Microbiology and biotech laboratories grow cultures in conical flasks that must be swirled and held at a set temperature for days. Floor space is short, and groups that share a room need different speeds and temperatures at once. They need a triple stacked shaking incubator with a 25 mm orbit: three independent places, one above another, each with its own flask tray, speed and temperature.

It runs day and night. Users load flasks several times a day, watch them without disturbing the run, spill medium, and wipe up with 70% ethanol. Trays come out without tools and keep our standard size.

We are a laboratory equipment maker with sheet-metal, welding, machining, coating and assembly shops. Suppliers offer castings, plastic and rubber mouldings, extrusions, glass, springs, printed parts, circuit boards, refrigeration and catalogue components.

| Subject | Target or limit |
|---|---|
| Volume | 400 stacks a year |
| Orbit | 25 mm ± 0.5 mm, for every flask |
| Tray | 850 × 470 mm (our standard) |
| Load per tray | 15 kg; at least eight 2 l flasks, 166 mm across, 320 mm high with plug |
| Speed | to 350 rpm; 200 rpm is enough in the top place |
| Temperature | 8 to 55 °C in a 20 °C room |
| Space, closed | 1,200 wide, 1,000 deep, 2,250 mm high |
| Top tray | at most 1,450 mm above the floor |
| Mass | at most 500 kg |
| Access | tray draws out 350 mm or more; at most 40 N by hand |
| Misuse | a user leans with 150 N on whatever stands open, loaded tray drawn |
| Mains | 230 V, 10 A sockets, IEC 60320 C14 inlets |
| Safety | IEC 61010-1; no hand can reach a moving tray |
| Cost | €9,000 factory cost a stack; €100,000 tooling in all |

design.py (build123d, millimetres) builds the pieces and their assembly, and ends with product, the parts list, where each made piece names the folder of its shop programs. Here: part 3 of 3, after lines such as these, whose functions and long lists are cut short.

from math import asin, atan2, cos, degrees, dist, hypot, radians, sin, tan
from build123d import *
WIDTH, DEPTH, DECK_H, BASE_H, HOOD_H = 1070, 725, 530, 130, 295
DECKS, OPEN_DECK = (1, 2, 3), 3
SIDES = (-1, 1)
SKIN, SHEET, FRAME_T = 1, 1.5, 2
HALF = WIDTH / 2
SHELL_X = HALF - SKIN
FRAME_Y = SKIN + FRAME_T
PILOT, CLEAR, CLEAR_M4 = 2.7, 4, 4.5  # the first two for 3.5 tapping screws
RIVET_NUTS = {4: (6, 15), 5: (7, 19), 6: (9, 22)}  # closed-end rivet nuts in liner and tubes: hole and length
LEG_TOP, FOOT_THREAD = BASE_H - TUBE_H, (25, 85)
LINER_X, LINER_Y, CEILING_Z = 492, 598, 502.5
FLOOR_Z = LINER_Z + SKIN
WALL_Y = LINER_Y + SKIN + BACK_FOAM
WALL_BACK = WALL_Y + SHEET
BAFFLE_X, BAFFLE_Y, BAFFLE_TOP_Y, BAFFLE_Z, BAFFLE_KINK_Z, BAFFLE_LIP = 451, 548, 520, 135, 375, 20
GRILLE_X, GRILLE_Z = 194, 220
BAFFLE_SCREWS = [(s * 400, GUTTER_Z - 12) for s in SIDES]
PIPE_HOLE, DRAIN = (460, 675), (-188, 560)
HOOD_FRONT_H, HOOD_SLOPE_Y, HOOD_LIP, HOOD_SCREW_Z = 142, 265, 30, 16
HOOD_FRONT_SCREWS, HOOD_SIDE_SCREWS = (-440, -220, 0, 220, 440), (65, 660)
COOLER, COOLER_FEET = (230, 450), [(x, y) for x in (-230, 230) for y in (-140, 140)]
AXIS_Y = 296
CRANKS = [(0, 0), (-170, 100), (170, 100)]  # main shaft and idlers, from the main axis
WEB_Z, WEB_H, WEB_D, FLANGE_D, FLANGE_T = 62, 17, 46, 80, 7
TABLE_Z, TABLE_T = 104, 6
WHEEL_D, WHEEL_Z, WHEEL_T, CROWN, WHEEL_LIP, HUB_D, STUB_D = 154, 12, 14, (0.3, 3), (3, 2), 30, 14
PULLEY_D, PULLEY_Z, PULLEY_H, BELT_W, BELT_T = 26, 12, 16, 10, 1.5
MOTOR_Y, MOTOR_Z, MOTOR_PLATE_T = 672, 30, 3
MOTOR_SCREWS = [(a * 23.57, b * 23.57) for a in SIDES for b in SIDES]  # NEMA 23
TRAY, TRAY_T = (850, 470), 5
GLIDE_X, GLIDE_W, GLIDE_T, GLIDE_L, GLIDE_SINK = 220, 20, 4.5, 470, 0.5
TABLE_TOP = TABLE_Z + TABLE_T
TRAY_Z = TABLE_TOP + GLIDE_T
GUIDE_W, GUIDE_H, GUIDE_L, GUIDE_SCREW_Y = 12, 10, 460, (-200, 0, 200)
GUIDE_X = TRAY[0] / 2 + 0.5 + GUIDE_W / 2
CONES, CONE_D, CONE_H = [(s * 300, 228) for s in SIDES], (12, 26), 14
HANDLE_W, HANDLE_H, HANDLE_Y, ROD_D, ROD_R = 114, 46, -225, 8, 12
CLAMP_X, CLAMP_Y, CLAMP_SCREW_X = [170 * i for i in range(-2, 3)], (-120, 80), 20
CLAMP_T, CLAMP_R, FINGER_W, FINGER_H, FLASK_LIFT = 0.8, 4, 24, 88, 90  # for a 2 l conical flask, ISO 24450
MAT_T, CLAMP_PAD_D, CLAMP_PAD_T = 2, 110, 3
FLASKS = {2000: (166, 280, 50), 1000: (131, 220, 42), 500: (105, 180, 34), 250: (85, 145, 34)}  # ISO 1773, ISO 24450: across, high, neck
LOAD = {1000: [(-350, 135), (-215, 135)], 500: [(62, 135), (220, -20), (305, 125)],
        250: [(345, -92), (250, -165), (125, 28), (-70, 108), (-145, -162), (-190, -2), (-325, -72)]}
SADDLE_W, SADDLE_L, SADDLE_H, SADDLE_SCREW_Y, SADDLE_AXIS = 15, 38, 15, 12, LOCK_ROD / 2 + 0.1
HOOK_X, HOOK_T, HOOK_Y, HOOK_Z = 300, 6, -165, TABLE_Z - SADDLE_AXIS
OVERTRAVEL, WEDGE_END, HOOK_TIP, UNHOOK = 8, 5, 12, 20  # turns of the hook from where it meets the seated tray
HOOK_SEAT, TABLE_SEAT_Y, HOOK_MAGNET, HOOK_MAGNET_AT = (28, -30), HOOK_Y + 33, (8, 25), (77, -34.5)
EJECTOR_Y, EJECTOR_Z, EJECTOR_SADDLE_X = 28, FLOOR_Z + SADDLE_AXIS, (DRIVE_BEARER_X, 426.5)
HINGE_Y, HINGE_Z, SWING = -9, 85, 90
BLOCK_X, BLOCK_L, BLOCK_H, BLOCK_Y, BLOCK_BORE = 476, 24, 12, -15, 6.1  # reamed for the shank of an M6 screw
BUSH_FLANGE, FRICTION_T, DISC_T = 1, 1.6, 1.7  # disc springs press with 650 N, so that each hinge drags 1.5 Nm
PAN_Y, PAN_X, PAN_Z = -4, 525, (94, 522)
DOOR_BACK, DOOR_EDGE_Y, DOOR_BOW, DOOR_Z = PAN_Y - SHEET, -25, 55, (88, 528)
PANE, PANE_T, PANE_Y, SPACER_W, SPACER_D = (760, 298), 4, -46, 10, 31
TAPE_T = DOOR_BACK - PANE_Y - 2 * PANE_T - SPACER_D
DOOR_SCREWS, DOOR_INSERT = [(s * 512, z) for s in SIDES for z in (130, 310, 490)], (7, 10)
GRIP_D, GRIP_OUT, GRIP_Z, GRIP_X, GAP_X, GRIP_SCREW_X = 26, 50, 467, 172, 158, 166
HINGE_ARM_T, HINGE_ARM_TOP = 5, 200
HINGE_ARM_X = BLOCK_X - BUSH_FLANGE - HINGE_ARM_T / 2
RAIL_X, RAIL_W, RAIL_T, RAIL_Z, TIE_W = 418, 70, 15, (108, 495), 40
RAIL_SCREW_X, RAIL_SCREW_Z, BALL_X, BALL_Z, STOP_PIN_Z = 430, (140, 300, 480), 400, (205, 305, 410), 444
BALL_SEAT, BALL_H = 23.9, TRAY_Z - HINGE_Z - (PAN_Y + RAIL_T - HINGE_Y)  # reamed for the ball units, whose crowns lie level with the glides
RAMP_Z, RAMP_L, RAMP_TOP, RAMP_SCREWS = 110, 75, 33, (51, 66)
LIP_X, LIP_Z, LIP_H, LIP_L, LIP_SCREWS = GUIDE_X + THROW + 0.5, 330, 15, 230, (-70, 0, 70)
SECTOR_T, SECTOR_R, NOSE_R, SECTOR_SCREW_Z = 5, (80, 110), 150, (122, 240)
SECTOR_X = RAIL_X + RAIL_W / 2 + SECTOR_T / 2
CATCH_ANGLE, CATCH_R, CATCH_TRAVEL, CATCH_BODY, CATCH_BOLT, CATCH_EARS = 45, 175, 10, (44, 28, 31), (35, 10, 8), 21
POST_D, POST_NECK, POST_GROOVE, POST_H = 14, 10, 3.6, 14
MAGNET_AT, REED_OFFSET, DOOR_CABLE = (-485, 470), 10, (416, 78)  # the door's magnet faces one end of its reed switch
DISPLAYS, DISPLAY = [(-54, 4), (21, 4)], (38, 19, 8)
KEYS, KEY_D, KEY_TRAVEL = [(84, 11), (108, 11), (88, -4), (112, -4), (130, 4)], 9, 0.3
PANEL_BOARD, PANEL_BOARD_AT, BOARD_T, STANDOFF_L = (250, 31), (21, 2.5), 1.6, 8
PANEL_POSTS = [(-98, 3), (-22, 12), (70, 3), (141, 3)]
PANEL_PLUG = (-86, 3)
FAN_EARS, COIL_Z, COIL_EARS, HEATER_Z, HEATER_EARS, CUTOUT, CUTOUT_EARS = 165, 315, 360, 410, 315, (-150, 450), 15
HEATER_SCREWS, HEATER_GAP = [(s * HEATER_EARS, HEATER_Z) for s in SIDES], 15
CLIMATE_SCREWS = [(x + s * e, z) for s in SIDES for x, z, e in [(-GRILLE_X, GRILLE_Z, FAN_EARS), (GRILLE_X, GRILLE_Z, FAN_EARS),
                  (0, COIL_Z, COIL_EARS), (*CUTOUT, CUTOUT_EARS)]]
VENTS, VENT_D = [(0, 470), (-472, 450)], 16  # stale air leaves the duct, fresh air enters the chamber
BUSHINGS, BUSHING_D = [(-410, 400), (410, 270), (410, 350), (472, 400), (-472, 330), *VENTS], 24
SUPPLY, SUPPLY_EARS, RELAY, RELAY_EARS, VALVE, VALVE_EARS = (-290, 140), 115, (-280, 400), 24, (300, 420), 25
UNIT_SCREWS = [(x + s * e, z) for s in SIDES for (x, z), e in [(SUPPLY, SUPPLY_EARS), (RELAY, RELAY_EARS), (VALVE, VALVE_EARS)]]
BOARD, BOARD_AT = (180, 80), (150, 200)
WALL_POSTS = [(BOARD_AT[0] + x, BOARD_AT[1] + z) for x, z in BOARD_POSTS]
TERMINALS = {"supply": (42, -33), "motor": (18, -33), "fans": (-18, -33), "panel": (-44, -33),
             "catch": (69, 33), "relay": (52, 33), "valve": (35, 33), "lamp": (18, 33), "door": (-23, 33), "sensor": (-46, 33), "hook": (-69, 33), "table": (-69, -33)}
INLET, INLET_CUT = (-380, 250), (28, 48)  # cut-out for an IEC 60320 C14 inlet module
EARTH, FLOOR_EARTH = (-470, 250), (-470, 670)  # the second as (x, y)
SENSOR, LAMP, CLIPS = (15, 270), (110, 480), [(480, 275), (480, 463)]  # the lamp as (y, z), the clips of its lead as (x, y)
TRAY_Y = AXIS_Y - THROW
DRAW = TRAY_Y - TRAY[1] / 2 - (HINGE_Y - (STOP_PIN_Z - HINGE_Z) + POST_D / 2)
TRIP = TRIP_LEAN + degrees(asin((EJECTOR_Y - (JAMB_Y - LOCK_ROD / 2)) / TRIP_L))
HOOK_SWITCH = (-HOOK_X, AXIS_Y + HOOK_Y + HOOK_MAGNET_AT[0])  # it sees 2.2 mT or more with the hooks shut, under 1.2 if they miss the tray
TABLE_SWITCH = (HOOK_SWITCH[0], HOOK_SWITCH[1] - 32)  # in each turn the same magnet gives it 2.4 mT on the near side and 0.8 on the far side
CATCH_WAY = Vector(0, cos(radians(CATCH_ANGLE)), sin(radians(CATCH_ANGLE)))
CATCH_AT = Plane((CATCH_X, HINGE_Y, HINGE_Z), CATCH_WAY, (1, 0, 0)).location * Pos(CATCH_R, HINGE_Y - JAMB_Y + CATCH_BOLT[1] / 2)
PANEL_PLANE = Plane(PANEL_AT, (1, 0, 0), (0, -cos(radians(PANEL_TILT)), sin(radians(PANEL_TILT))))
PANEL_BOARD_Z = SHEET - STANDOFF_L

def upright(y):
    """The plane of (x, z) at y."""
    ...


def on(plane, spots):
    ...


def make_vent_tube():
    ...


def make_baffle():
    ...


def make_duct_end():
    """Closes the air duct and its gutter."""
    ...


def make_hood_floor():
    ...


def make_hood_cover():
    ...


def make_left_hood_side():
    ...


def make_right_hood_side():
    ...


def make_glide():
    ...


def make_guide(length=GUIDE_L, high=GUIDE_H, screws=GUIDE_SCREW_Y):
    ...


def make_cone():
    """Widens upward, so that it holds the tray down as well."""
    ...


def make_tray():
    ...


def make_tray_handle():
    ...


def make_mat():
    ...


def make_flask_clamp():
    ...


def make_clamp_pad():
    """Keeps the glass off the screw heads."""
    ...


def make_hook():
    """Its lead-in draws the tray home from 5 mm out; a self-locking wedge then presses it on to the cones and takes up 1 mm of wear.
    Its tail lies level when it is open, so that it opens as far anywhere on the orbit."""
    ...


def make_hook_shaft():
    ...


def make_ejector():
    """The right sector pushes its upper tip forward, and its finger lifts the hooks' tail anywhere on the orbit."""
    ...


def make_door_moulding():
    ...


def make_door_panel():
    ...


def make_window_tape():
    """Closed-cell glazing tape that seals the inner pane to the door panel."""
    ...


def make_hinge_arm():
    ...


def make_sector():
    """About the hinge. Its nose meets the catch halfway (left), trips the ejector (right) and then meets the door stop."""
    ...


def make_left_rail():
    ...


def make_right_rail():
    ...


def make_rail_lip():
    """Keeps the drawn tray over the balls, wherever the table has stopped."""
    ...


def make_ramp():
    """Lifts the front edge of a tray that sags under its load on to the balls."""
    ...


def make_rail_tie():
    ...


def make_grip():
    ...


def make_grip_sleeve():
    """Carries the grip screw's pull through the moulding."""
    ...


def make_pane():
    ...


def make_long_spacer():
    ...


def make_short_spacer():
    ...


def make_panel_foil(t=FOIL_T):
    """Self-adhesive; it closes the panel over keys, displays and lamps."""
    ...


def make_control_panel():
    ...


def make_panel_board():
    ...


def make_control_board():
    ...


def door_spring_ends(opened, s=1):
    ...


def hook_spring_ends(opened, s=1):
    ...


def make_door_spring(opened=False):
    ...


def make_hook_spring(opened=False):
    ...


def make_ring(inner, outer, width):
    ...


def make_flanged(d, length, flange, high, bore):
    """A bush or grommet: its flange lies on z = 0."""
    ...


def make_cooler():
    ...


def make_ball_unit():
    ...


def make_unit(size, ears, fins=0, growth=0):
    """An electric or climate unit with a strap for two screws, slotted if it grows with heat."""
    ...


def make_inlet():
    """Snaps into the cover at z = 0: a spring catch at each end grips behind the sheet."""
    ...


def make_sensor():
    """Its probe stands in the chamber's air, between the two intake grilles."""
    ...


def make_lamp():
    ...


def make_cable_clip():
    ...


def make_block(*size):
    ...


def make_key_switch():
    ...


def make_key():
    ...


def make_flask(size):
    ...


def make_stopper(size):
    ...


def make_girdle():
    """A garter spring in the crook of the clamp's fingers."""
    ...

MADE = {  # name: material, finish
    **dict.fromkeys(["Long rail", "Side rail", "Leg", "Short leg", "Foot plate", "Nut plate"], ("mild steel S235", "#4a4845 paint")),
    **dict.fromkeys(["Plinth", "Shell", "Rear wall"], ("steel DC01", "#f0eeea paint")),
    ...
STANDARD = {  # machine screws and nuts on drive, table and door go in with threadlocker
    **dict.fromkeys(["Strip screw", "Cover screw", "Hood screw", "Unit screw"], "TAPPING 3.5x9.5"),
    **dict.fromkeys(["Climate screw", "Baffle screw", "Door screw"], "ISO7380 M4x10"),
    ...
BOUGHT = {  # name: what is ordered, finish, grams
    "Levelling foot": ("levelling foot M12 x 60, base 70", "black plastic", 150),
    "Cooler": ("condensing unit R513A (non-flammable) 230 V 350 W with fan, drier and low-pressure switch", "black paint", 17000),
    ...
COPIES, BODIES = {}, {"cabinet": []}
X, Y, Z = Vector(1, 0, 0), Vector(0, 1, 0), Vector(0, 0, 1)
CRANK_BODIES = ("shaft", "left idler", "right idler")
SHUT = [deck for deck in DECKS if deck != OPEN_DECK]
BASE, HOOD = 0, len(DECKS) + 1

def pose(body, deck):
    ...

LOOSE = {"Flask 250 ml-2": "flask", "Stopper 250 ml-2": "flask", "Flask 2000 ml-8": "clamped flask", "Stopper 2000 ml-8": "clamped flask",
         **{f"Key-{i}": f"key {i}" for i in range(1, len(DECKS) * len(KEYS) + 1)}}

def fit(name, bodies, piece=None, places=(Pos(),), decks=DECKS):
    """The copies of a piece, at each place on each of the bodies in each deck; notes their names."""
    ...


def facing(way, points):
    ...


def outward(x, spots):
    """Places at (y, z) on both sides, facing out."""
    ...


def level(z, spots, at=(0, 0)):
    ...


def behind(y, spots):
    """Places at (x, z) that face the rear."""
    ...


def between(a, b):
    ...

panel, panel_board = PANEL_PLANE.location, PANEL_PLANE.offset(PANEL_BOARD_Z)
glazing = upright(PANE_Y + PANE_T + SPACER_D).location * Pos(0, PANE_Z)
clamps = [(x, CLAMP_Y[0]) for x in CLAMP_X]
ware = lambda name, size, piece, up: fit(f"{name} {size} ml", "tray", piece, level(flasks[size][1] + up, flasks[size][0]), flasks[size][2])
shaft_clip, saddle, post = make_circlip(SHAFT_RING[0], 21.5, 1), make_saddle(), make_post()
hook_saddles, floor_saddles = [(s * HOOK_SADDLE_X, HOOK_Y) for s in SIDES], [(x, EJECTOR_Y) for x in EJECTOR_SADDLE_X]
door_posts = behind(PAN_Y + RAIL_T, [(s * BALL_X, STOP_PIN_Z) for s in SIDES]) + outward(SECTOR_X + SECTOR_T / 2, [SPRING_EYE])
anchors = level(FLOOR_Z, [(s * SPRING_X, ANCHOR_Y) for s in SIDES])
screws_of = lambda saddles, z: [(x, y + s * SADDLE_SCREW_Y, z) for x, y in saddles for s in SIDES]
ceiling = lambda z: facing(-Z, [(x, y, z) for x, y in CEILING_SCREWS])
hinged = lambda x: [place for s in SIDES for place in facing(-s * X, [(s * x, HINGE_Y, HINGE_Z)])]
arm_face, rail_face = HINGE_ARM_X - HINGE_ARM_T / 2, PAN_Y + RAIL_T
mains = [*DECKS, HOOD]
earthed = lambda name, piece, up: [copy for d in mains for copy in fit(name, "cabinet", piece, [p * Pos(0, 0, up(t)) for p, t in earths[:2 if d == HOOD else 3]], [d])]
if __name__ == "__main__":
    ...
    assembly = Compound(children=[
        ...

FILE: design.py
        *fit("Glide", "table", make_glide(), [Pos(s * GLIDE_X, 0, TABLE_TOP) for s in SIDES]),  # Glide
        *fit("Glide screw", "table", None, level(TRAY_Z - GLIDE_SINK, [(s * GLIDE_X, y) for s in SIDES for y in GUIDE_SCREW_Y])),  # Glide screw
        *fit("Guide", "table", make_guide(), [Pos(s * GUIDE_X, 0, TABLE_TOP) * Rot(0, 0, 90 - 90 * s) for s in SIDES]),  # Guide
        *fit("Guide screw", "table", None, level(TABLE_TOP + GUIDE_H, [(s * GUIDE_X, y) for s in SIDES for y in GUIDE_SCREW_Y])),  # Guide screw
        *fit("Cone", "table", make_cone(), level(TABLE_TOP, CONES)),  # Cone
        *fit("Cone screw", "table", None, level(TABLE_TOP + CONE_H + 1, CONES)),  # Cone screw
        *fit("Saddle", "table", saddle, [p * Rot(0, 180, 0) for p in level(TABLE_Z, hook_saddles)]),  # Saddle
        *fit("Saddle", "cabinet", saddle, level(FLOOR_Z, floor_saddles)),  # Saddle
        *fit("Saddle screw", "table", None, facing(-Z, screws_of(hook_saddles, TABLE_Z - SADDLE_H))),  # Saddle screw
        *fit("Floor screw", "cabinet", None, facing(Z, screws_of(floor_saddles, FLOOR_Z + SADDLE_H)) + [p * Pos(0, 0, POST_H) for p in anchors]),  # Floor screw
        *fit("Spring seat", "table", None, facing(-Z, [(s * HOOK_X, TABLE_SEAT_Y, TABLE_Z) for s in SIDES])),  # Spring seat
        *fit("Hook shaft", "hooks", make_hook_shaft()),  # Hook shaft
        *fit("Hook", "hooks", make_hook(), [Pos(s * HOOK_X, 0) for s in SIDES]),  # Hook
        *fit("Hook magnet", "hooks", None, facing(X, [(-HOOK_X - HOOK_MAGNET[1] / 2, *HOOK_MAGNET_AT)])),  # Hook magnet
        *fit("Hook switch", "cabinet", make_block(30, 12, 6), level(FLOOR_Z, [HOOK_SWITCH])),  # Hook switch
        *fit("Table switch", "cabinet", make_block(30, 12, 6), level(FLOOR_Z, [TABLE_SWITCH])),  # Table switch
        *fit("Hook spring", "cabinet", make_hook_spring(), [between(*hook_spring_ends(False, s)) for s in SIDES], SHUT),  # Hook spring
        *fit("Open hook spring", "cabinet", make_hook_spring(True), [between(*hook_spring_ends(True, s)) for s in SIDES], [OPEN_DECK]),  # Open hook spring
        *fit("Ejector", "ejector", make_ejector()),  # Ejector
        *fit("Tray", "tray", make_tray()),  # Tray
        *fit("Tray handle", "tray", make_tray_handle(), [Pos(0, HANDLE_Y, TRAY_T)]),  # Tray handle
        *fit("Handle screw", "tray", None, facing(-Z, [(s * HANDLE_W / 2, HANDLE_Y, 0) for s in SIDES])),  # Handle screw
        *fit("Mat", "tray", make_mat(), [Pos(0, 0, TRAY_T)], [OPEN_DECK]),  # Mat
        *fit("Flask clamp", "tray", make_flask_clamp(), level(TRAY_T, clamps), SHUT),  # Flask clamp
        *fit("Clamp pad", "tray", make_clamp_pad(), level(TRAY_T + CLAMP_T, clamps), SHUT),  # Clamp pad
        *fit("Girdle", "tray", make_girdle(), level(TRAY_T, clamps), SHUT),  # Girdle
        *fit("Clamp screw", "tray", None, level(TRAY_T + CLAMP_T, [(x + s * CLAMP_SCREW_X, y) for x, y in clamps for s in SIDES]), SHUT),  # Clamp screw
        *ware("Flask", 2000, make_flask(2000), TRAY_T),  # Flask 2000 ml
        *ware("Flask", 1000, make_flask(1000), TRAY_T),  # Flask 1000 ml
        *ware("Flask", 500, make_flask(500), TRAY_T),  # Flask 500 ml
        *ware("Flask", 250, make_flask(250), TRAY_T),  # Flask 250 ml
        *ware("Stopper", 2000, make_stopper(2000), TRAY_T + FLASKS[2000][1]),  # Stopper 2000 ml
        *ware("Stopper", 1000, make_stopper(1000), TRAY_T + FLASKS[1000][1]),  # Stopper 1000 ml
        *ware("Stopper", 500, make_stopper(500), TRAY_T + FLASKS[500][1]),  # Stopper 500 ml
        *ware("Stopper", 250, make_stopper(250), TRAY_T + FLASKS[250][1]),  # Stopper 250 ml
        *fit("Door moulding", "door", make_door_moulding()),  # Door moulding
        *fit("Door panel", "door", make_door_panel()),  # Door panel
        *fit("Door insert", "door", make_ring(4, *DOOR_INSERT), on(upright(DOOR_BACK), DOOR_SCREWS)),  # Door insert
        *fit("Door screw", "door", None, behind(PAN_Y, DOOR_SCREWS)),  # Door screw
        *fit("Hinge arm", "door", make_hinge_arm(), [Pos(s * HINGE_ARM_X, HINGE_Y, HINGE_Z) for s in SIDES]),  # Hinge arm
        *fit("Hinge bush", "door", make_flanged(8, HINGE_ARM_T, 12, BUSH_FLANGE, 6.1), outward(HINGE_ARM_X + HINGE_ARM_T / 2, [(HINGE_Y, HINGE_Z)])),  # Hinge bush
        *fit("Friction washer", "cabinet", make_ring(6.4, 12, FRICTION_T), hinged(arm_face)),  # Friction washer
        *fit("Disc spring", "cabinet", make_ring(6.2, 12.5, DISC_T), hinged(arm_face - FRICTION_T)),  # Disc spring
        *fit("Hinge pin", "cabinet", None, hinged(arm_face - FRICTION_T - DISC_T)),  # Hinge pin
        *fit("Hinge nut", "cabinet", None, outward(BLOCK_X + BLOCK_L, [(HINGE_Y, HINGE_Z)])),  # Hinge nut
        *fit("Left rail", "door", make_left_rail()),  # Left rail
        *fit("Right rail", "door", make_right_rail()),  # Right rail
        *fit("Rail screw", "door", None, on(upright(DOOR_BACK), [(s * RAIL_SCREW_X, z) for s in SIDES for z in RAIL_SCREW_Z])),  # Rail screw
        *fit("Rail tie", "door", make_rail_tie()),  # Rail tie
        *fit("Ball unit", "door", make_ball_unit(), behind(PAN_Y + RAIL_T, [(s * BALL_X, z) for s in SIDES for z in BALL_Z])),  # Ball unit
        *fit("Ramp", "door", make_ramp(), behind(rail_face, [(s * BALL_X, RAMP_Z) for s in SIDES])),  # Ramp
        *fit("Ramp screw", "door", None, behind(rail_face + BALL_H - 0.5, [(s * BALL_X, RAMP_Z + z) for s in SIDES for z in RAMP_SCREWS])),  # Ramp screw
        *fit("Rail lip", "door", make_rail_lip(), [Plane((s * LIP_X, rail_face, LIP_Z), s * X, Y).location for s in SIDES]),  # Rail lip
        *fit("Lip screw", "door", None, behind(rail_face + LIP_H, [(s * LIP_X, LIP_Z + z) for s in SIDES for z in LIP_SCREWS])),  # Lip screw
        *fit("Sector", "door", make_sector(), [Pos(s * SECTOR_X, HINGE_Y, HINGE_Z) for s in SIDES]),  # Sector
        *fit("Sector screw", "door", None, outward(SECTOR_X + SECTOR_T / 2, [(PAN_Y + RAIL_T / 2, z) for z in SECTOR_SCREW_Z])),  # Sector screw
        *fit("Post", "door", post, door_posts),  # Post
        *fit("Post", "cabinet", post, anchors),  # Post
        *fit("Pin screw", "door", None, [p * Pos(0, 0, POST_H) for p in door_posts]),  # Pin screw
        *fit("Door spring", "cabinet", make_door_spring(), [between(*door_spring_ends(False, s)) for s in SIDES], SHUT),  # Door spring
        *fit("Open door spring", "cabinet", make_door_spring(True), [between(*door_spring_ends(True, s)) for s in SIDES], [OPEN_DECK]),  # Open door spring
        *fit("Pane", "door", make_pane(), [glazing * Pos(0, 0, z) for z in (SPACER_D, -PANE_T)]),  # Pane
        *fit("Long spacer", "door", make_long_spacer(), [glazing * Pos(0, s * (PANE[1] - SPACER_W) / 2) for s in SIDES]),  # Long spacer
        *fit("Short spacer", "door", make_short_spacer(), [glazing * Pos(s * (PANE[0] - SPACER_W) / 2, 0) * Rot(0, 0, 90) for s in SIDES]),  # Short spacer
        *fit("Window tape", "door", make_window_tape(), [glazing * Pos(0, 0, -PANE_T - TAPE_T)]),  # Window tape
        *fit("Grip", "door", make_grip()),  # Grip
        *fit("Grip sleeve", "door", make_grip_sleeve(), on(upright(DOOR_BACK), [(s * GRIP_SCREW_X, GRIP_Z) for s in SIDES])),  # Grip sleeve
        *fit("Grip screw", "door", None, behind(PAN_Y + RAIL_T, [(s * GRIP_SCREW_X, GRIP_Z) for s in SIDES])),  # Grip screw
        *fit("Magnet", "door", None, on(upright(DOOR_BACK), [MAGNET_AT])),  # Magnet
        *fit("Control panel", "door", make_control_panel(), [panel]),  # Control panel
        *fit("Panel foil", "door", make_panel_foil(), [panel * Pos(0, 0, SHEET)]),  # Panel foil
        *fit("Panel standoff", "door", None, [p * Rot(180, 0, 0) for p in on(PANEL_PLANE.offset(SHEET), PANEL_POSTS)]),  # Panel standoff
        *fit("Panel board", "door", make_panel_board(), [panel_board.offset(-BOARD_T).location]),  # Panel board
        *fit("Panel screw", "door", None, [p * Rot(180, 0, 0) for p in on(panel_board.offset(-BOARD_T), PANEL_POSTS)]),  # Panel screw
        *fit("Display", "door", make_block(*DISPLAY), on(panel_board, DISPLAYS)),  # Display
        *fit("Key switch", "door", make_key_switch(), on(panel_board, KEYS)),  # Key switch
        *fit("Key", "door", make_key(), on(panel_board, KEYS)),  # Key
        *fit("Baffle", "cabinet", make_baffle()),  # Baffle
        *fit("Duct end", "cabinet", make_duct_end(), [Pos(s * (BAFFLE_X + SKIN / 2), 0) for s in SIDES]),  # Duct end
        *fit("Baffle screw", "cabinet", None, on(upright(LINER_Y - SKIN), BAFFLE_SCREWS) + ceiling(CEILING_Z - SKIN)),  # Baffle screw
        *fit("Sensor", "cabinet", make_sensor(), on(upright(BAFFLE_Y - SKIN), [SENSOR])),  # Sensor
        *fit("Fan", "cabinet", make_unit((300, 56, 47), FAN_EARS, 8), on(upright(LINER_Y), [(s * GRILLE_X, GRILLE_Z) for s in SIDES])),  # Fan
        *fit("Coil", "cabinet", make_unit((690, 70, 42), COIL_EARS, 24), on(upright(LINER_Y), [(0, COIL_Z)])),  # Coil
        *fit("Heater", "cabinet", make_unit((600, 40, 30), HEATER_EARS, 24, growth=2), on(upright(LINER_Y - HEATER_GAP), [(0, HEATER_Z)])),  # Heater
        *fit("Heater spacer", "cabinet", make_ring(CLEAR_M4, 10, HEATER_GAP), on(upright(LINER_Y), HEATER_SCREWS)),  # Heater spacer
        *fit("Heater screw", "cabinet", None, on(upright(LINER_Y - HEATER_GAP - 1), HEATER_SCREWS)),  # Heater screw
        *fit("Cut-out", "cabinet", make_unit((16, 16, 14), CUTOUT_EARS), on(upright(LINER_Y), [CUTOUT])),  # Cut-out
        *fit("Climate screw", "cabinet", None, on(upright(LINER_Y - 1), CLIMATE_SCREWS)),  # Climate screw
        *fit("Lamp", "cabinet", make_lamp(), facing(-X, [(LINER_X, *LAMP)])),  # Lamp
        *fit("Cable clip", "cabinet", make_cable_clip(), level(CEILING_Z, CLIPS)),  # Cable clip
        *fit("Door switch", "cabinet", make_block(12, 30, 6), behind(FRAME_Y, [(MAGNET_AT[0], MAGNET_AT[1] + REED_OFFSET)])),  # Door switch
        *fit("Bushing", "cabinet", make_flanged(BUSHING_D, WALL_BACK - LINER_Y + 2, BUSHING_D + 6, 2, VENT_D), behind(WALL_BACK, BUSHINGS)),  # Bushing
        *fit("Vent tube", "cabinet", make_vent_tube(), behind(LINER_Y - 2, VENTS)),  # Vent tube
        *fit("Supply", "cabinet", make_unit((215, 115, 30), SUPPLY_EARS, 8), behind(WALL_BACK, [SUPPLY])),  # Supply
        *fit("Relay", "cabinet", make_unit((36, 45, 23), RELAY_EARS), behind(WALL_BACK, [RELAY])),  # Relay
        *fit("Valve", "cabinet", make_unit((36, 60, 34), VALVE_EARS), behind(WALL_BACK, [VALVE])),  # Valve
        *fit("Unit screw", "cabinet", None, behind(WALL_BACK + 1, UNIT_SCREWS)),  # Unit screw
        *fit("Board standoff", "cabinet", None, behind(WALL_Y, WALL_POSTS)),  # Board standoff
        *fit("Control board", "cabinet", make_control_board(), behind(WALL_Y + STANDOFF_L, [BOARD_AT])),  # Control board
        *fit("Vibration sensor", "cabinet", make_block(6, 6, 2), behind(WALL_Y + STANDOFF_L + BOARD_T, [BOARD_AT])),  # Vibration sensor
        *fit("Board screw", "cabinet", None, behind(WALL_Y + STANDOFF_L + BOARD_T, WALL_POSTS)),  # Board screw
        *earthed("Earth stud", None, lambda t: 0),  # Earth stud
        *earthed("Earth washer", make_ring(4.3, 8, 1), lambda t: t),  # Earth washer
        *earthed("Earth nut", None, lambda t: t + 1),  # Earth nut
        *fit("Inlet", "cabinet", make_inlet(), behind(DEPTH, [INLET]), mains),  # Inlet
        *fit("Hood floor", "cabinet", make_hood_floor(), decks=[HOOD]),  # Hood floor
        *fit("Cooler stud", "cabinet", None, level(0, COOLER_FEET, COOLER), [HOOD]),  # Cooler stud
        *fit("Cooler", "cabinet", make_cooler(), level(SHEET, [COOLER]), [HOOD]),  # Cooler
        *fit("Cooler nut", "cabinet", None, level(SHEET + 3, COOLER_FEET, COOLER), [HOOD]),  # Cooler nut
        *fit("Hood cover", "cabinet", make_hood_cover(), decks=[HOOD]),  # Hood cover
        *fit("Left hood side", "cabinet", make_left_hood_side(), [Pos(-HALF, 0)], [HOOD]),  # Left hood side
        *fit("Right hood side", "cabinet", make_right_hood_side(), [Pos(SHELL_X, 0)], [HOOD]),  # Right hood side
        *fit("Hood screw", "cabinet", None, on(upright(0), [(x, HOOD_SCREW_Z) for x in HOOD_FRONT_SCREWS]) + outward(HALF, [(y, HOOD_SCREW_Z) for y in HOOD_SIDE_SCREWS]), [HOOD]),  # Hood screw
    ])

    def named(deck, *names):
        return [copy for name in names for copy in COPIES.get((deck, name), [])]

    def one(deck, name, i=0):
        return COPIES[deck, name][i]

    def joined(deck, kind, *pairs):
        """Joins each copy of the first piece to its own copy of the second."""
        both = [(named(deck, a), named(deck, b)) for a, b in pairs]
        return [[copy, b[i * len(b) // len(a)], kind] for a, b in both if b for i, copy in enumerate(a) if copy not in LOOSE or kind == "press"]

    def at(deck, point, body="cabinet"):
        return list((pose(body, deck) * Pos(point)).position)

    def along(deck, way, body="cabinet"):
        return list(Vector(at(deck, way, body)) - Vector(at(deck, (0, 0, 0), body)))

    def deck_joins(d):
        seals, spacers = named(d, "Long seal", "Short seal"), named(d, "Long spacer", "Short spacer")
        bearers = [one(d, "Drive bearer", 1)] * 2 + [one(d, "Side bearer", 1)] * 2 + named(d, "Side bearer")
        return [
            *joined(d, "weld", ("Side bearer", "Plinth"), ("Drive bearer", "Plinth"), ("Side bearer", "Front frame"), ("Drive bearer", "Front frame"), ("Plinth", "Front frame"),
                    ("Liner top", "Liner tub"), ("Liner tub", "Front frame"), ("Liner top", "Front frame"), ("Hinge block", "Front frame"), ("Jamb", "Front frame"), ("Door stop", "Jamb"),
                    ("Shell", "Front frame"), ("Shell", "Plinth"), ("Hook", "Hook shaft"), ("Hinge arm", "Door panel"), ("Front rib", "Plinth"), ("Rear rib", "Plinth"),
                    ("Drain", "Liner tub"), ("Duct end", "Baffle"), ("Catch plate", "Jamb")),  # TIG: the liner all round, other sheet stitched; 309L from steel to stainless
            *joined(d, "crimp", ("Rivet nut M6", "Drive bearer"), ("Rivet nut M4", "Liner top")), *([nut, bearer, "crimp"] for nut, bearer in zip(named(d, "Rivet nut M5"), bearers)),
            *joined(d, "press", ("Stack nut", "Shell"), ("Motor post", "Plinth"), ("Lower outer ring", "Drive plate"), ("Upper inner ring", "Journal"),
                    ("Hinge bush", "Hinge arm"), ("Bearing cap", "Table"), ("Panel standoff", "Control panel"), ("Board standoff", "Rear wall"),
                    ("Bushing", "Rear wall"), ("Cable grommet", "Front frame")),
            *([ring, seat, "press"] for ring, seat in zip(named(d, "Upper outer ring"), named(d, "Drive arm") * 2 + named(d, "Damper ring"))),
            *([tube, bushing, "press"] for tube, bushing in zip(named(d, "Vent tube"), named(d, "Bushing")[-len(VENTS):])),
            *([copy, crank, "press"] for i, crank in enumerate(named(d, "Main shaft", "Idler crank")) for copy in [one(d, "Journal", i), one(d, "Cross pin", i), *named(d, "Lower inner ring")[2 * i:2 * i + 2]]),
            *([unit, one(d, "Right rail" if i >= len(BALL_Z) else "Left rail"), "press"] for i, unit in enumerate(named(d, "Ball unit"))),
            *([clip, seat, "snap"] for clip, seat in zip(named(d, "Shaft clip"), named(d, "Idler crank", "Journal"))),
            *([stud, sheet, "press"] for stud, sheet in zip(named(d, "Earth stud"), named(d, "Plinth", "Rear cover", "Rear wall"))),
            *joined(d, "snap", ("Bore clip", "Drive plate"), ("Inlet", "Rear cover")),
            *joined(d, "glue", ("Floor foam", "Plinth"), ("Side foam", "Shell"), ("Top foam", "Liner top"), ("Back foam", "Liner top"), ("Door insert", "Door moulding"),
                    ("Control panel", "Door moulding"), ("Magnet", "Door moulding"), ("Door switch", "Front frame"), ("Mat", "Tray"), ("Buffer", "Front frame"),
                    ("Tunnel lagging", "Liner tub"), ("Plate lagging", "Drive plate"), ("Window tape", "Door panel"), ("Panel foil", "Control panel"), ("Clamp pad", "Flask clamp"),
                    ("Hook magnet", "Hook"), ("Hook switch", "Liner tub"), ("Table switch", "Liner tub"), ("Cable clip", "Liner top"),
                    ("Sensor", "Baffle"), ("Lamp", "Liner tub")),  # the mat clings by its own tack; panel and panes lie in silicone that a knife frees
            *([seal, one(d, "Front frame"), "glue"] for seal in seals),
            *([spacer, pane, "glue"] for spacer in spacers for pane in named(d, "Pane")), [one(d, "Pane"), one(d, "Door moulding"), "glue"], [one(d, "Pane", 1), one(d, "Window tape"), "glue"],
            *joined(d, "solder", ("Display", "Panel board"), ("Key switch", "Panel board"), ("Vibration sensor", "Control board")),
            *joined(d, "clamp", ("Flask 2000 ml", "Flask clamp"), ("Girdle", "Flask clamp")),
            *joined(d, "rests", *((f"Flask {size} ml", "Mat") for size in LOAD)),  # they stick to the tacky mat
            *joined(d, "press", *((f"Stopper {size} ml", f"Flask {size} ml") for size in FLASKS))]

    def key_top(d, spot):
        return at(d, PANEL_PLANE.from_local_coords((*spot, PANEL_BOARD_Z + STANDOFF_L)), "door")

    def deck_joints(d):
        opened = d == OPEN_DECK
        span = lambda travel: [-travel, 0] if opened else [0, travel]
        hinge = lambda name, base, point, axis, **more: {"name": f"{name} {d}", "type": "hinge", "on": f"{base} {d}" if base else "cabinet", "moves": f"{name} {d}", "at": at(d, point), "axis": axis, **more}
        stowed = {"after": {f"tray {d}": -DRAW, f"catch {d}": CATCH_TRAVEL, f"door {d}": -SWING}} if opened else {}
        return [hinge("motor", None, (0, MOTOR_Y, MOTOR_Z), Z, **stowed), hinge("shaft", None, (0, AXIS_Y, WEB_Z), Z), hinge("table", "shaft", (0, TRAY_Y, TABLE_Z), Z),
                *(hinge(name, None, (x, AXIS_Y + y, WEB_Z), Z) for name, (x, y) in zip(CRANK_BODIES[1:], CRANKS[1:])),
                {"name": f"catch {d}", "type": "slide", "on": "cabinet", "moves": f"catch {d}", "at": at(d, CATCH_AT.position), "axis": CATCH_WAY, "range": [0, CATCH_TRAVEL],
                 "holds_by": named(d, "Catch bolt", "Catch solenoid")},  # the latch's own spring returns the bolt
                hinge("door", None, (0, HINGE_Y, HINGE_Z), X, range=span(SWING), holds_by=[one(d, "Friction washer"), one(d, "Hinge arm")],
                      after={**({f"tray {d}": -DRAW} if opened else {}), f"catch {d}": CATCH_TRAVEL}),
                hinge("ejector", None, (0, EJECTOR_Y, EJECTOR_Z), X, range=span(TRIP)),
                hinge("hooks", "table", (0, TRAY_Y + HOOK_Y, HOOK_Z), X, range=span(UNHOOK)),  # with no tray they rise by their overtravel, to the table
                {"name": f"tray {d}", "type": "slide", "on": f"table {d}", "moves": f"tray {d}", "at": at(d, (0, TRAY_Y, TRAY_Z)), "axis": -Y, "range": span(DRAW), "lifts_off": True,
                 **({} if opened else {"after": {f"catch {d}": CATCH_TRAVEL, f"door {d}": SWING, f"ejector {d}": TRIP, f"hooks {d}": UNHOOK}})},  # the hand moves only the door: ejector and hooks follow it
                *({"name": LOOSE[key], "type": "slide", "on": f"door {d}", "moves": LOOSE[key], "at": key_top(d, spot), "axis": along(d, -PANEL_PLANE.z_dir, "door"),
                   "range": [0, KEY_TRAVEL], "holds_by": [key, switch]}  # the switch's own dome returns the key
                  for key, switch, spot in zip(named(d, "Key"), named(d, "Key switch"), KEYS))]

    def deck_stops(d):
        back = d == OPEN_DECK
        return [{"joint": f"door {d}", "at": SWING * (not back), "between": [one(d, "Sector"), one(d, "Door stop")]},
                {"joint": f"door {d}", "at": -SWING * back, "between": [one(d, "Door panel"), one(d, "Buffer")]},
                {"joint": f"tray {d}", "at": DRAW * (not back), "between": [one(d, "Tray"), one(d, "Post")]},
                {"joint": f"tray {d}", "at": -DRAW * back, "between": [one(d, "Tray"), one(d, "Cone")]},
                {"joint": f"catch {d}", "at": CATCH_TRAVEL, "between": named(d, "Catch bolt", "Catch solenoid")},
                *({"joint": LOOSE[key], "at": KEY_TRAVEL, "between": [key, switch]} for key, switch in zip(named(d, "Key"), named(d, "Key switch")))]

    def deck_springs(d):
        opened = d == OPEN_DECK
        return [{"copy": copy, "from": [first, at(d, ends(opened, s)[0])], "to": [second, at(d, ends(opened, s)[1])]}
                for name, ends, first, second in (("door spring", door_spring_ends, "cabinet", f"door {d}"), ("hook spring", hook_spring_ends, f"hooks {d}", f"table {d}"))
                for s, copy in zip(SIDES, named(d, f"Open {name}" if opened else name.capitalize()))]

    def put(copies, way=None, travel=30, **more):
        return [{"put": copies, **({"from": way, "travel": travel} if way else {}), **more}] if copies else []

    def group(name, steps, way=None, travel=30, **more):
        return [{"group": name, "steps": steps}, *put([f"@{name}"], way, travel, **more)]

    def sideways(copies, travel=30, **more):
        """The left half of the copies from the left, the others from the right."""
        return put(copies[:len(copies) // 2], -X, travel, **more) + put(copies[len(copies) // 2:], X, travel, **more)

    def bolted(copies):
        return [step for s, half in zip(SIDES, (copies[:2], copies[2:])) for step in put(half, path=[Z * 18, X * s * 40])]

    def earth_point(d, i, way):
        return put([one(d, "Earth stud", i)], -way) + put([one(d, "Earth washer", i)], way) + put([one(d, "Earth nut", i)], way)

    def deck_order(d):
        n = lambda *names: named(d, *names)
        back, up, normal = Vector(along(d, Y, "door")), Vector(along(d, Z, "door")), Vector(along(d, PANEL_PLANE.z_dir, "door"))
        bearings = lambda place, first=0, last=6: [step for i in (0, 1) for step in put(n(f"{place} outer ring")[first + i:last:2] + n(f"{place} inner ring")[first + i:last:2], Z)]
        frame = put(n("Front frame")) + put(n("Hinge block"), -Y) + put(n("Jamb"), Y) + put(n("Door stop", "Catch plate"), Y)
        nuts = n("Rivet nut M4")
        liner = put(n("Liner top")) + put(nuts[:-6], -Y) + put(nuts[-6:-2], Y) + put(nuts[-2:], -Z)
        housing = [*put(n("Plinth")), *put(n("Motor post"), -Z, 35), *earth_point(d, 0, Z), *put(n("Side bearer", "Drive bearer"), Z), *put(n("Front rib", "Rear rib", "Rivet nut M6"), Z, 40),
                   *group(f"tub {d}", put(n("Liner tub")) + put(n("Drain"), -Z), Z, 40), *put(n("Rivet nut M5"), Z), *group(f"liner {d}", liner, Z, 480), *group(f"frame {d}", frame, -Y, 180),
                   *group(f"shell {d}", put(n("Shell")) + put(n("Stack nut"), -Z), Z, 460),
                   *put(n("Floor foam", "Side foam", "Top foam", "Tunnel lagging"), Y, 730), *put(n("Back foam"), Y), *put(n("Wall spacer"), Y)]
        inside = lambda copies, y: put(copies, path=[Z * 120, Y * -y])
        drive = [*put(n("Drive plate")), *put(n("Plate lagging"), -Z), *bearings("Lower"), *put(n("Bore clip"), Z), *put(n("Main shaft", "Idler crank"), Z, 60), *put(n("Shaft clip")[:2], -Z),
                 *put(n("Journal"), Z), *put(n("Cross pin"), -Y), *put(n("Counterweight"), Z, 45), *put(n("Weight screw"), Z), *(step for trim in n("Trim weight") for step in put([trim], Z)),
                 *put(n("Trim screw"), Z), *put(n("Shaft key"), path=[X * 4, Z * -30]), *put(n("Flywheel"), -Z, 35), *put(n("Shaft nut"), -Z),
                 *group(f"arm {d}", put(n("Drive arm")) + put(n("Damper ring"), Z) + bearings("Upper", last=2), Z), *bearings("Upper", first=2), *put(n("Shaft clip")[2:], Z)]
        motor = [*put(n("Motor plate")), *put(n("Motor", "Motor shaft"), Z), *put(n("Motor screw"), -Z), *put(n("Motor pulley"), -Z), *put(n("Set screw"), X)]
        wall = [*put(n("Rear wall")), *put(n("Board standoff"), -Y), *earth_point(d, 2, Y), *group(f"controller {d}", put(n("Control board")) + put(n("Vibration sensor"), Y), Y), *put(n("Supply", "Relay", "Valve"), Y), *put(n("Unit screw", "Board screw"), Y)]
        table = [*put(n("Table")), *put(n("Guide", "Glide", "Bearing cap"), Z), *put(n("Guide screw", "Glide screw"), Z), *put(n("Spring seat"), -Z), *put(n("Hook spring", "Open hook spring"), -Z),
                 *group(f"hooks {d}", put(n("Hook shaft")) + put(n("Hook"), -Z) + put(n("Hook magnet"), -X), path=[Y * -8, Z * -50]), *put(n("Saddle")[:2], -Z), *put(n("Saddle screw"), -Z)]
        tray = [*put(n("Tray")), *put(n("Tray handle", "Mat", "Flask clamp"), Z), *put(n("Handle screw"), -Z), *put(n("Clamp screw"), Z), *put(n("Clamp pad"), Z, 110),
                *put(n(*(f"Flask {size} ml" for size in FLASKS)), Z, 110), *put(n("Girdle"), in_place="wound"), *put(n(*(f"Stopper {size} ml" for size in FLASKS)), Z, 50)]
        board = put(n("Panel board")) + put(n("Display", "Key switch", "Key"), normal)
        controls = [*put(n("Control panel")), *put(n("Panel standoff"), normal), *group(f"board {d}", board, -normal), *put(n("Panel screw"), -normal), *put(n("Panel foil"), normal)]
        window = put(n("Pane")[:1]) + put(n("Long spacer"), back) + put(n("Short spacer"), back, 40) + put(n("Pane")[1:], back) + put(n("Window tape"), back)
        carrier = [*put(n("Door panel")), *put(n("Hinge arm"), -back), *sideways(n("Hinge bush")), *put(n("Left rail", "Right rail"), back), *put(n("Rail screw"), -back),
                   *put(n("Ball unit", "Ramp", "Rail lip") + n("Post")[:2], back), *put(n("Ramp screw", "Lip screw") + n("Pin screw")[:2], back), *sideways(n("Sector")), *sideways(n("Sector screw")),
                   *sideways(n("Post")[2:4]), *sideways(n("Pin screw")[2:])]
        door = [*put(n("Door moulding")), *put(n("Magnet", "Door insert"), back), *put(n("Grip sleeve"), back, 110), *group(f"window {d}", window, back, 50), *group(f"carrier {d}", carrier, back), *put(n("Rail tie", "Door screw"), back),
                *put(n("Grip"), -back), *put(n("Grip screw"), back, 140), *group(f"controls {d}", controls, normal)]
        hung = group(f"door {d}", door, path=[Y * -40, Z * 15, Y * -200], turn={"at": at(d, (0, HINGE_Y, HINGE_Z)), "axis": X, "angle": 40 - SWING * (d == OPEN_DECK)})
        hung += [step for name, travel in (("Friction washer", 10), ("Disc spring", 10), ("Hinge pin", 50)) for step in sideways(n(name)[::-1], travel)] + sideways(n("Hinge nut"))
        latch = [step for copies in (n("Catch solenoid", "Catch bolt"), n("Catch screw")) for step in put(copies, path=[X * 60, Y * -200])]
        loaded = group(f"tray {d}", tray, path=[Y * 3, Z * 25, Y * -570]) + put(n("Cone"), path=[Z * 325, Y * -560]) + put(n("Cone screw"), path=[Z * 325, Y * -560])
        return [*housing, *group(f"wall {d}", wall, Y), *put(n("Wall screw", "Bushing"), Y), *put(n("Vent tube"), Y),
                *put(n("Fan", "Coil", "Heater spacer", "Cut-out"), -Y), *put(n("Heater"), -Y), *put(n("Climate screw", "Heater screw"), -Y), *put(n("Lamp"), -X), *put(n("Cable clip"), path=[Z * -20, X * -40, Y * -500]), *put(n("Cable grommet"), -Y),
                *put(n("Door switch"), path=[X * 40, Y * -50]), *inside(n("Hook switch", "Table switch"), 250),
                *group(f"baffle {d}", put(n("Baffle")) + sideways(n("Duct end")) + put(n("Sensor"), -Y), path=[Y * -60, Z * -5, Y * -550]), *put(n("Baffle screw")[:2], -Y), *put(n("Baffle screw")[2:], -Z),
                *inside(n("Plate gasket", "Shim"), 450), *group(f"drive {d}", drive, path=[Z * 110, Y * -460]),
                *group(f"motor {d}", motor, Z), *put(n("Belt"), in_place="threaded"),  # hung on the flywheel over the open hatch and drawn back through the tunnel as the drive goes down
                *inside(n("Plate screw"), 450), *put(n("Post screw"), Z),
                *put(n("Ejector"), path=[Z * 3, Y * 12, Z * 80, Y * -270]), *inside(n("Saddle")[2:], 100), *inside(n("Post")[4:], 600), *inside(n("Floor screw"), 600),
                *put(n("Door spring", "Open door spring"), Z), *group(f"table {d}", table, path=[Z * 70, Y * -560]), *put(n("Table screw"), Z),
                *sideways(n("Corner strip")), *sideways(n("Strip screw")), *put(n("Long seal"), -Y), *put(n("Short seal", "Buffer"), -Y),
                *(latch + loaded + hung if d in SHUT else hung + latch + loaded),
                *group(f"cover {d}", put(n("Rear cover")) + put(n("Inlet"), Y) + earth_point(d, 1, -Y), Y, 160), *sideways(n("Cover screw"))]

    def lead(d, size, finish, *points):
        """A cable through points of a deck; a fourth item names the body, if it isn't the cabinet."""
        bodies = [p[3] if len(p) > 3 else "cabinet" for p in points]
        spots = [Vector(at(d, p[:3], body)) for p, body in zip(points, bodies)]
        ways = [(b - a).normalized() for a, b in zip([spots[0], *spots], [*spots[1:], spots[-1]])]
        return {"d": size, "finish": finish, "through": [[body if body == "cabinet" else f"{body} {d}", spot, way] for body, spot, way in zip(bodies, spots, ways)]}

    def pair(d, *points):
        """Two cores side by side."""
        return [lead(d, 1.5, finish, *((x + s * 0.8, y, z + s * 0.8, *body) for x, y, z, *body in points)) for s, finish in zip(SIDES, ("red plastic", "black plastic"))]

    room, duct = WALL_BACK + 45, LINER_Y - 42
    live, neutral, earth = (2.5, "brown plastic"), (2.5, "blue plastic"), (2.5, "green-yellow plastic")
    inlet = lambda dx: [(INLET[0] + dx, y, INLET[1]) for y in (DEPTH - 28, room + 15)]
    floor_stud = [(*FLOOR_EARTH, z) for z in (40, 12)]

    def earth_leads(d):
        return [lead(d, *earth, *inlet(0), *floor_stud), lead(d, *earth, *floor_stud[::-1], *((EARTH[0], y, EARTH[1]) for y in (DEPTH - 35, DEPTH - 12)))]

    def deck_cables(d):
        plug = lambda name: [(BOARD_AT[0] - TERMINALS[name][0], y, BOARD_AT[1] + TERMINALS[name][1]) for y in (WALL_Y + STANDOFF_L + BOARD_T, room)]
        through = lambda i, dx, dz=0: [(BUSHINGS[i][0] + dx, y, BUSHINGS[i][1] + dz) for y in (room - 15, WALL_BACK, LINER_Y, LINER_Y - 20)]
        onto = lambda unit, dx, high, dz=0: [(unit[0] + dx, y, unit[1] + dz) for y in (room, WALL_BACK + high)]
        left, clipped = 4 - LINER_X, [(x, y, CEILING_Z - 6) for x, y in CLIPS[::-1]]
        coil_end = (CATCH_AT * Pos(CATCH_BODY[0] / 2, 0, 8)).position
        rise = (HOOD - d) * DECK_H
        pipe = lambda s: [(COOLER[0] + 180 + 12 * s, COOLER[1] + 155, rise + 30 * d), (PIPE_HOLE[0] + 10 * s, PIPE_HOLE[1] + 12 * (d - 2), rise + 15),
                          (PIPE_HOLE[0] + 10 * s, PIPE_HOLE[1] + 12 * (d - 2), rise - 15), (PIPE_HOLE[0] + 10 * s, PIPE_HOLE[1] + 12 * (d - 2), DECK_H - 40)]
        socket = PANEL_PLANE.from_local_coords((*PANEL_PLUG, PANEL_BOARD_Z - BOARD_T))
        way, x = DOOR_BACK - 4, DOOR_CABLE[0]
        return [lead(d, *live, *inlet(-7), *onto(SUPPLY, -72, 30)), lead(d, *neutral, *inlet(7), *onto(SUPPLY, -48, 30)),
                *earth_leads(d), lead(d, *earth, *floor_stud[::-1], *onto(EARTH, 0, 10.5)), lead(d, *earth, *floor_stud[::-1], *onto(SUPPLY, -96, 30)),
                lead(d, *earth, *onto(EARTH, 0, 10.5)[::-1], *through(0, 5), (-300, LINER_Y - HEATER_GAP - 20, HEATER_Z - 12)),
                lead(d, *live, *inlet(-7), *onto(RELAY, 8, 23, -15)),
                lead(d, *live, *onto(RELAY, -8, 23, -15)[::-1], *through(0, 0, 4), (-300, duct, CUTOUT[1]), (CUTOUT[0] - 4, LINER_Y - 14, CUTOUT[1])),
                lead(d, *live, (CUTOUT[0] + 4, LINER_Y - 14, CUTOUT[1]), (CUTOUT[0], duct + 15, HEATER_Z + 32), (CUTOUT[0] - 20, LINER_Y - HEATER_GAP - 10, HEATER_Z + 19)),
                lead(d, *neutral, *inlet(7), *through(0, 0, -4), (-300, LINER_Y - HEATER_GAP - 20, HEATER_Z)),
                lead(d, 5, "black rubber", *onto(SUPPLY, 72, 30)[::-1], *plug("supply")[::-1]),
                lead(d, 6, "black rubber", *onto(SUPPLY, 48, 30)[::-1], (-60, MOTOR_Y, 130), (-28.5, MOTOR_Y, 125)),
                lead(d, 5, "grey plastic", *plug("motor"), (60, MOTOR_Y, 130), (28.5, MOTOR_Y, 125)),
                *pair(d, *plug("relay"), *onto(RELAY, 0, 23, 15)), *pair(d, *plug("valve"), *onto(VALVE, 0, 34)),
                *pair(d, *plug("fans"), *through(1, 0, -4), (GRILLE_X + 150, LINER_Y - 20, GRILLE_Z + 15)),
                *pair(d, *((s * (GRILLE_X - 150), LINER_Y - 20, GRILLE_Z) for s in SIDES)),
                *pair(d, *plug("sensor"), *through(1, -4), (300, duct + 10, SENSOR[1] - 5), (60, duct + 10, SENSOR[1]), (SENSOR[0], BAFFLE_Y + 3, SENSOR[1])),
                *pair(d, *plug("lamp"), *through(3, 3), (CLIPS[1][0], CLIPS[1][1] + 40, CEILING_Z - 10), *clipped, (CLIPS[0][0] + 6, LAMP[0] + 40, CEILING_Z - 8), (LINER_X - 3, LAMP[0] + 15, LAMP[1])),
                *pair(d, *plug("door"), *through(4, 0, 4), (left, 520, MAGNET_AT[1]), (left, 40, MAGNET_AT[1]), (MAGNET_AT[0], FRAME_Y + 6, MAGNET_AT[1])),
                *pair(d, *plug("catch"), *through(4, -4), (left, 520, 280), (left, 230, 260), tuple(coil_end)),
                *pair(d, *plug("table"), *through(4, 4, 2), (-466, 590, 90), (-426, 585, FLOOR_Z + 3), (TABLE_SWITCH[0] - 25, 560, FLOOR_Z + 3),
                      (TABLE_SWITCH[0] - 25, TABLE_SWITCH[1] + 25, FLOOR_Z + 3), (TABLE_SWITCH[0] - 15, TABLE_SWITCH[1], FLOOR_Z + 3)),
                *pair(d, *plug("hook"), *through(4, 3, -3), (-470, 590, 90), (-430, 585, FLOOR_Z + 3), (HOOK_SWITCH[0], 560, FLOOR_Z + 3), (HOOK_SWITCH[0], HOOK_SWITCH[1] + 6, FLOOR_Z + 3)),
                lead(d, 4, "grey plastic", *plug("panel"), *through(3, -3), (470, duct + 15, 200), (470, duct, 90), (x, 450, DOOR_CABLE[1]), (x, 20, DOOR_CABLE[1]), (x, -3, DOOR_CABLE[1]),
                     (x, way, PAN_Z[0], "door"), (x, way, 130, "door"), (x, way, 470, "door"), (x - 30, way, 500, "door"), (130, way, 500, "door"), (socket.X, way - 20, 500, "door"), (*socket, "door")),
                lead(d, 4, "copper", *pipe(-1), (VALVE[0], WALL_BACK + 20, VALVE[1] + 55), (VALVE[0], WALL_BACK + 20, VALVE[1] + 30)),
                lead(d, 4, "copper", (VALVE[0], WALL_BACK + 20, VALVE[1] - 30), *through(2, -4), (345, LINER_Y - 20, COIL_Z + 20)),
                lead(d, 6, "copper", *pipe(1), *through(2, 3), (345, LINER_Y - 20, COIL_Z - 20))]

    base, hood = lambda *names: named(BASE, *names), lambda *names: named(HOOD, *names)
    order = [*put(base("Long rail")), *sideways(base("Side rail")), *put(base("Leg", "Short leg"), -Z), *put(base("Foot plate", "Nut plate"), -Z),
             *put(base("Rivet nut M6"), Z), *group("foot", put(base("Levelling foot")) + put(base("Lock nut"), Z), -Z),
             *(step for d in DECKS for step in group(f"deck {d}", deck_order(d), Z) + bolted(named(d, "Base bolt", "Stack bolt"))),
             *group("hood floor", put(hood("Hood floor")) + put(hood("Cooler stud"), -Z) + earth_point(HOOD, 0, Z), Z), *put(hood("Stack bolt"), Z), *put(hood("Cooler"), Z), *put(hood("Cooler nut"), Z),
             *group("hood", put(hood("Hood cover")) + sideways(hood("Left hood side", "Right hood side")) + put(hood("Inlet"), Y) + earth_point(HOOD, 1, -Y), Z, 260),
             *put(hood("Hood screw")[:5], -Y), *sideways(hood("Hood screw")[5:])]

    pieces = {name: {"folder": name.lower().replace(" ", "_"), "material": material, "finish": finish} for name, (material, finish) in MADE.items()}
    pieces |= {name: {"bought": kind, "finish": "stainless steel"} for name, kind in STANDARD.items()}
    pieces |= {name: {"bought": kind, "finish": finish, "grams": grams} for name, (kind, finish, grams) in BOUGHT.items()}
    pieces |= {f"{place} {ring} ring": {"bought": "BEARING 6003", "finish": "stainless steel", "material": "stainless steel 420"} for place in ("Lower", "Upper") for ring in ("inner", "outer")}
    pieces |= {f"Flask {size} ml": {"bought": f"conical flask {size} ml", "material": "glass", "finish": "clear", "prop": True} for size in FLASKS}
    pieces |= {f"Stopper {size} ml": {"bought": f"foam stopper {neck}", "material": "foam", "finish": "white plastic", "prop": True} for size, (_, _, neck) in FLASKS.items()}
    for name in ("Flask clamp", "Girdle", "Shaft clip"):
        pieces[name]["flexible"] = True
    thread = lambda male, d, pitch, a, b: {"male": male, "d": d, "pitch": pitch, "from": a, "to": b}
    pieces["Levelling foot"]["threads"] = [thread(True, 12, 1.75, (0, 0, FOOT_THREAD[1]), (0, 0, FOOT_THREAD[0]))]
    for m, (_, length) in RIVET_NUTS.items():
        pieces[f"Rivet nut M{m}"]["threads"] = [thread(False, m, {4: 0.7, 5: 0.8, 6: 1}[m], (0, 0, 0), (0, 0, 2 - length))]
    pieces["Door insert"]["threads"] = [thread(False, 4, 0.7, (0, 0, 0), (0, 0, DOOR_INSERT[1]))]
    pieces["Motor"]["threads"] = [thread(False, 4, 0.7, (x, y, 0), (x, y, 9)) for x, y in MOTOR_SCREWS]
    pieces["Buffer"]["finish"] = "white plastic"

    grip, handle = (0, DOOR_EDGE_Y - DOOR_BOW - GRIP_OUT, GRIP_Z), (0, HANDLE_Y, TRAY_T + HANDLE_H)
    flask_neck, clamped_neck = at(3, (*LOAD[250][1], 0.9 * FLASKS[250][1]), "tray"), at(2, (*clamps[2], 0.9 * FLASKS[2000][1] + CLAMP_PAD_T), "tray")

    def act(name, joint, grip, spot, by, *curve):
        return {"act": name, "joint": joint, "from": curve[0][0], "to": curve[-1][0], "grip": grip, "at": spot, "hold": "Long rail-1", "by": by, "curve": curve, "source": "worked"}

    def door_act(name, d, *curve):
        return act(name, f"door {d}", one(d, "Grip"), at(d, grip, "door"), [*named(d, "Door spring", "Open door spring"), [one(d, "Friction washer"), one(d, "Hinge arm")]], *curve)

    def drawer_act(name, d, *curve):
        return act(name, f"tray {d}", one(d, "Tray handle"), at(d, handle, "tray"), [[one(d, "Tray"), one(d, "Glide")]], *curve)

    acts = [*(door_act("door open", d, (0, 17), (10, 15), (30, 10), (60, 5), (80, 0), (SWING, -5)) for d in SHUT),
            drawer_act("drawer out", 2, (0, 13), (10, 11), (215, 8), (DRAW, 3)),
            act("spring clamp", "clamped flask", "Flask 2000 ml-8", clamped_neck, ["Flask clamp-8", "Girdle-8"], (0, 8), (30, 25), (55, 40), (65, 6), (FLASK_LIFT, 5)),
            act("peel a flask off the mat", "flask", "Flask 250 ml-2", flask_neck, ["adhesive"], (0, 2), (1, 15), (3, 1), (FLASK_LIFT, 1)),
            drawer_act("drawer in", OPEN_DECK, (0, 3), (-215, 8), (10 - DRAW, 11), (-DRAW, 13)),
            door_act("door shut", OPEN_DECK, (0, 20), (-10, 15), (-30, 10), (-60, 5), (-80, -1), (-SWING, -2)),
            act("key press", "key 10", "Key-10", key_top(2, KEYS[-1]), ["bought snap dome"], (0, 0), (0.15, 2.6), (0.25, 1.3), (KEY_TRAVEL, 3))]

    product = {
        "name": "Triple stacked shaking incubator", "yearly": 400, "pieces": pieces, "bodies": BODIES,
        "joins": [*([a, b, "weld"] for a in base("Long rail") for b in base("Side rail")), *joined(BASE, "weld", ("Foot plate", "Leg"), ("Nut plate", "Short leg")),
                  *joined(BASE, "crimp", ("Rivet nut M6", "Side rail")), *joined(HOOD, "snap", ("Inlet", "Hood cover")),
                  *([stud, sheet, "press"] for stud, sheet in zip(hood("Earth stud"), hood("Hood floor", "Hood cover"))),
                  *([leg, one(BASE, "Long rail", i), "weld"] for leg, i in zip(base("Short leg", "Leg"), (0, 0, 1, 1))),
                  *joined(HOOD, "weld", ("Left hood side", "Hood cover"), ("Right hood side", "Hood cover")), *joined(HOOD, "press", ("Cooler stud", "Hood floor")),
                  *(join for d in DECKS for join in deck_joins(d))],
        "joints": [*(joint for d in DECKS for joint in deck_joints(d)),
                   {"name": "flask", "type": "slide", "on": "tray 3", "moves": "flask", "at": flask_neck, "axis": Z, "range": [0, FLASK_LIFT], "loose": True},
                   {"name": "clamped flask", "type": "slide", "on": "tray 2", "moves": "clamped flask", "at": clamped_neck, "axis": Z, "range": [0, FLASK_LIFT], "loose": True,
                    "after": {"catch 2": CATCH_TRAVEL, "door 2": SWING, "tray 2": DRAW}}],
        "bends": [["Flask clamp-8", "Flask 2000 ml-8"], ["Girdle-8", "Flask 2000 ml-8"]],
        "stops": [stop for d in DECKS for stop in deck_stops(d)],
        "loops": [{"between": [f"table {d}", f"{name} {d}"], "at": at(d, (x, TRAY_Y + y, TABLE_Z)), "axis": Z} for d in DECKS for name, (x, y) in zip(CRANK_BODIES[1:], CRANKS[1:])],
        "couples": [{"follows": f"shaft {d}", "drive": f"motor {d}", "between": named(d, "Flywheel", "Motor pulley"), "belt": one(d, "Belt")} for d in DECKS],
        "followers": [follower for d in DECKS for follower in ({"joint": f"ejector {d}", "between": [one(d, "Ejector"), one(d, "Sector", 1)], "toward": -1},
                                                               {"joint": f"hooks {d}", "between": [one(d, "Hook", 1), one(d, "Ejector")], "toward": -1})],
        "springs": [spring for d in DECKS for spring in deck_springs(d)],
        "cables": [*(cable for d in DECKS for cable in deck_cables(d)), *earth_leads(HOOD),
                   lead(HOOD, 7, "black rubber", *inlet(0), (-100, room, 100), (COOLER[0] - 200, COOLER[1], 80))],
        "carries": [{"on": named(d, "Tray"), "newtons": 190} for d in DECKS],
        "spec": {"size": [WIDTH, None, BASE_H + len(DECKS) * DECK_H + HOOD_H], "grams": 445000, "volts": 230, "watts": 3200, "rpm": 400, "range_c": [4, 65],  # four inlets share the watts, and the top deck is held to 250 rpm
                 "meets": ["water", "ethanol"], "wetted": named(1, "Liner tub", "Liner top", "Baffle", "Tray", "Table"), "hot": {one(d, "Heater"): 200 for d in DECKS}, "acts": acts,
                 "loads": [{"on": "Tray-1", "newtons": 535, "way": -Y},  # the tray with 19 kg at top speed
                           {"on": one(OPEN_DECK, "Rail tie"), "newtons": 200, "way": -Z}]},  # a user leans on the open door
        "order": order,
        "show": [{"move": {f"tray {OPEN_DECK}": -DRAW}, "seconds": 1.1}, {"move": {f"catch {OPEN_DECK}": CATCH_TRAVEL}, "seconds": 0.1}, {"move": {f"door {OPEN_DECK}": -SWING}, "seconds": 1.1},
                 {"move": {f"catch {OPEN_DECK}": 0}, "seconds": 0.1}, {"light": True, "seconds": 0.4},
                 {"move": {f"motor {d}": -3 * 360 * WHEEL_D / PULLEY_D for d in DECKS}, "seconds": 3.2, "steady": True}],
    }
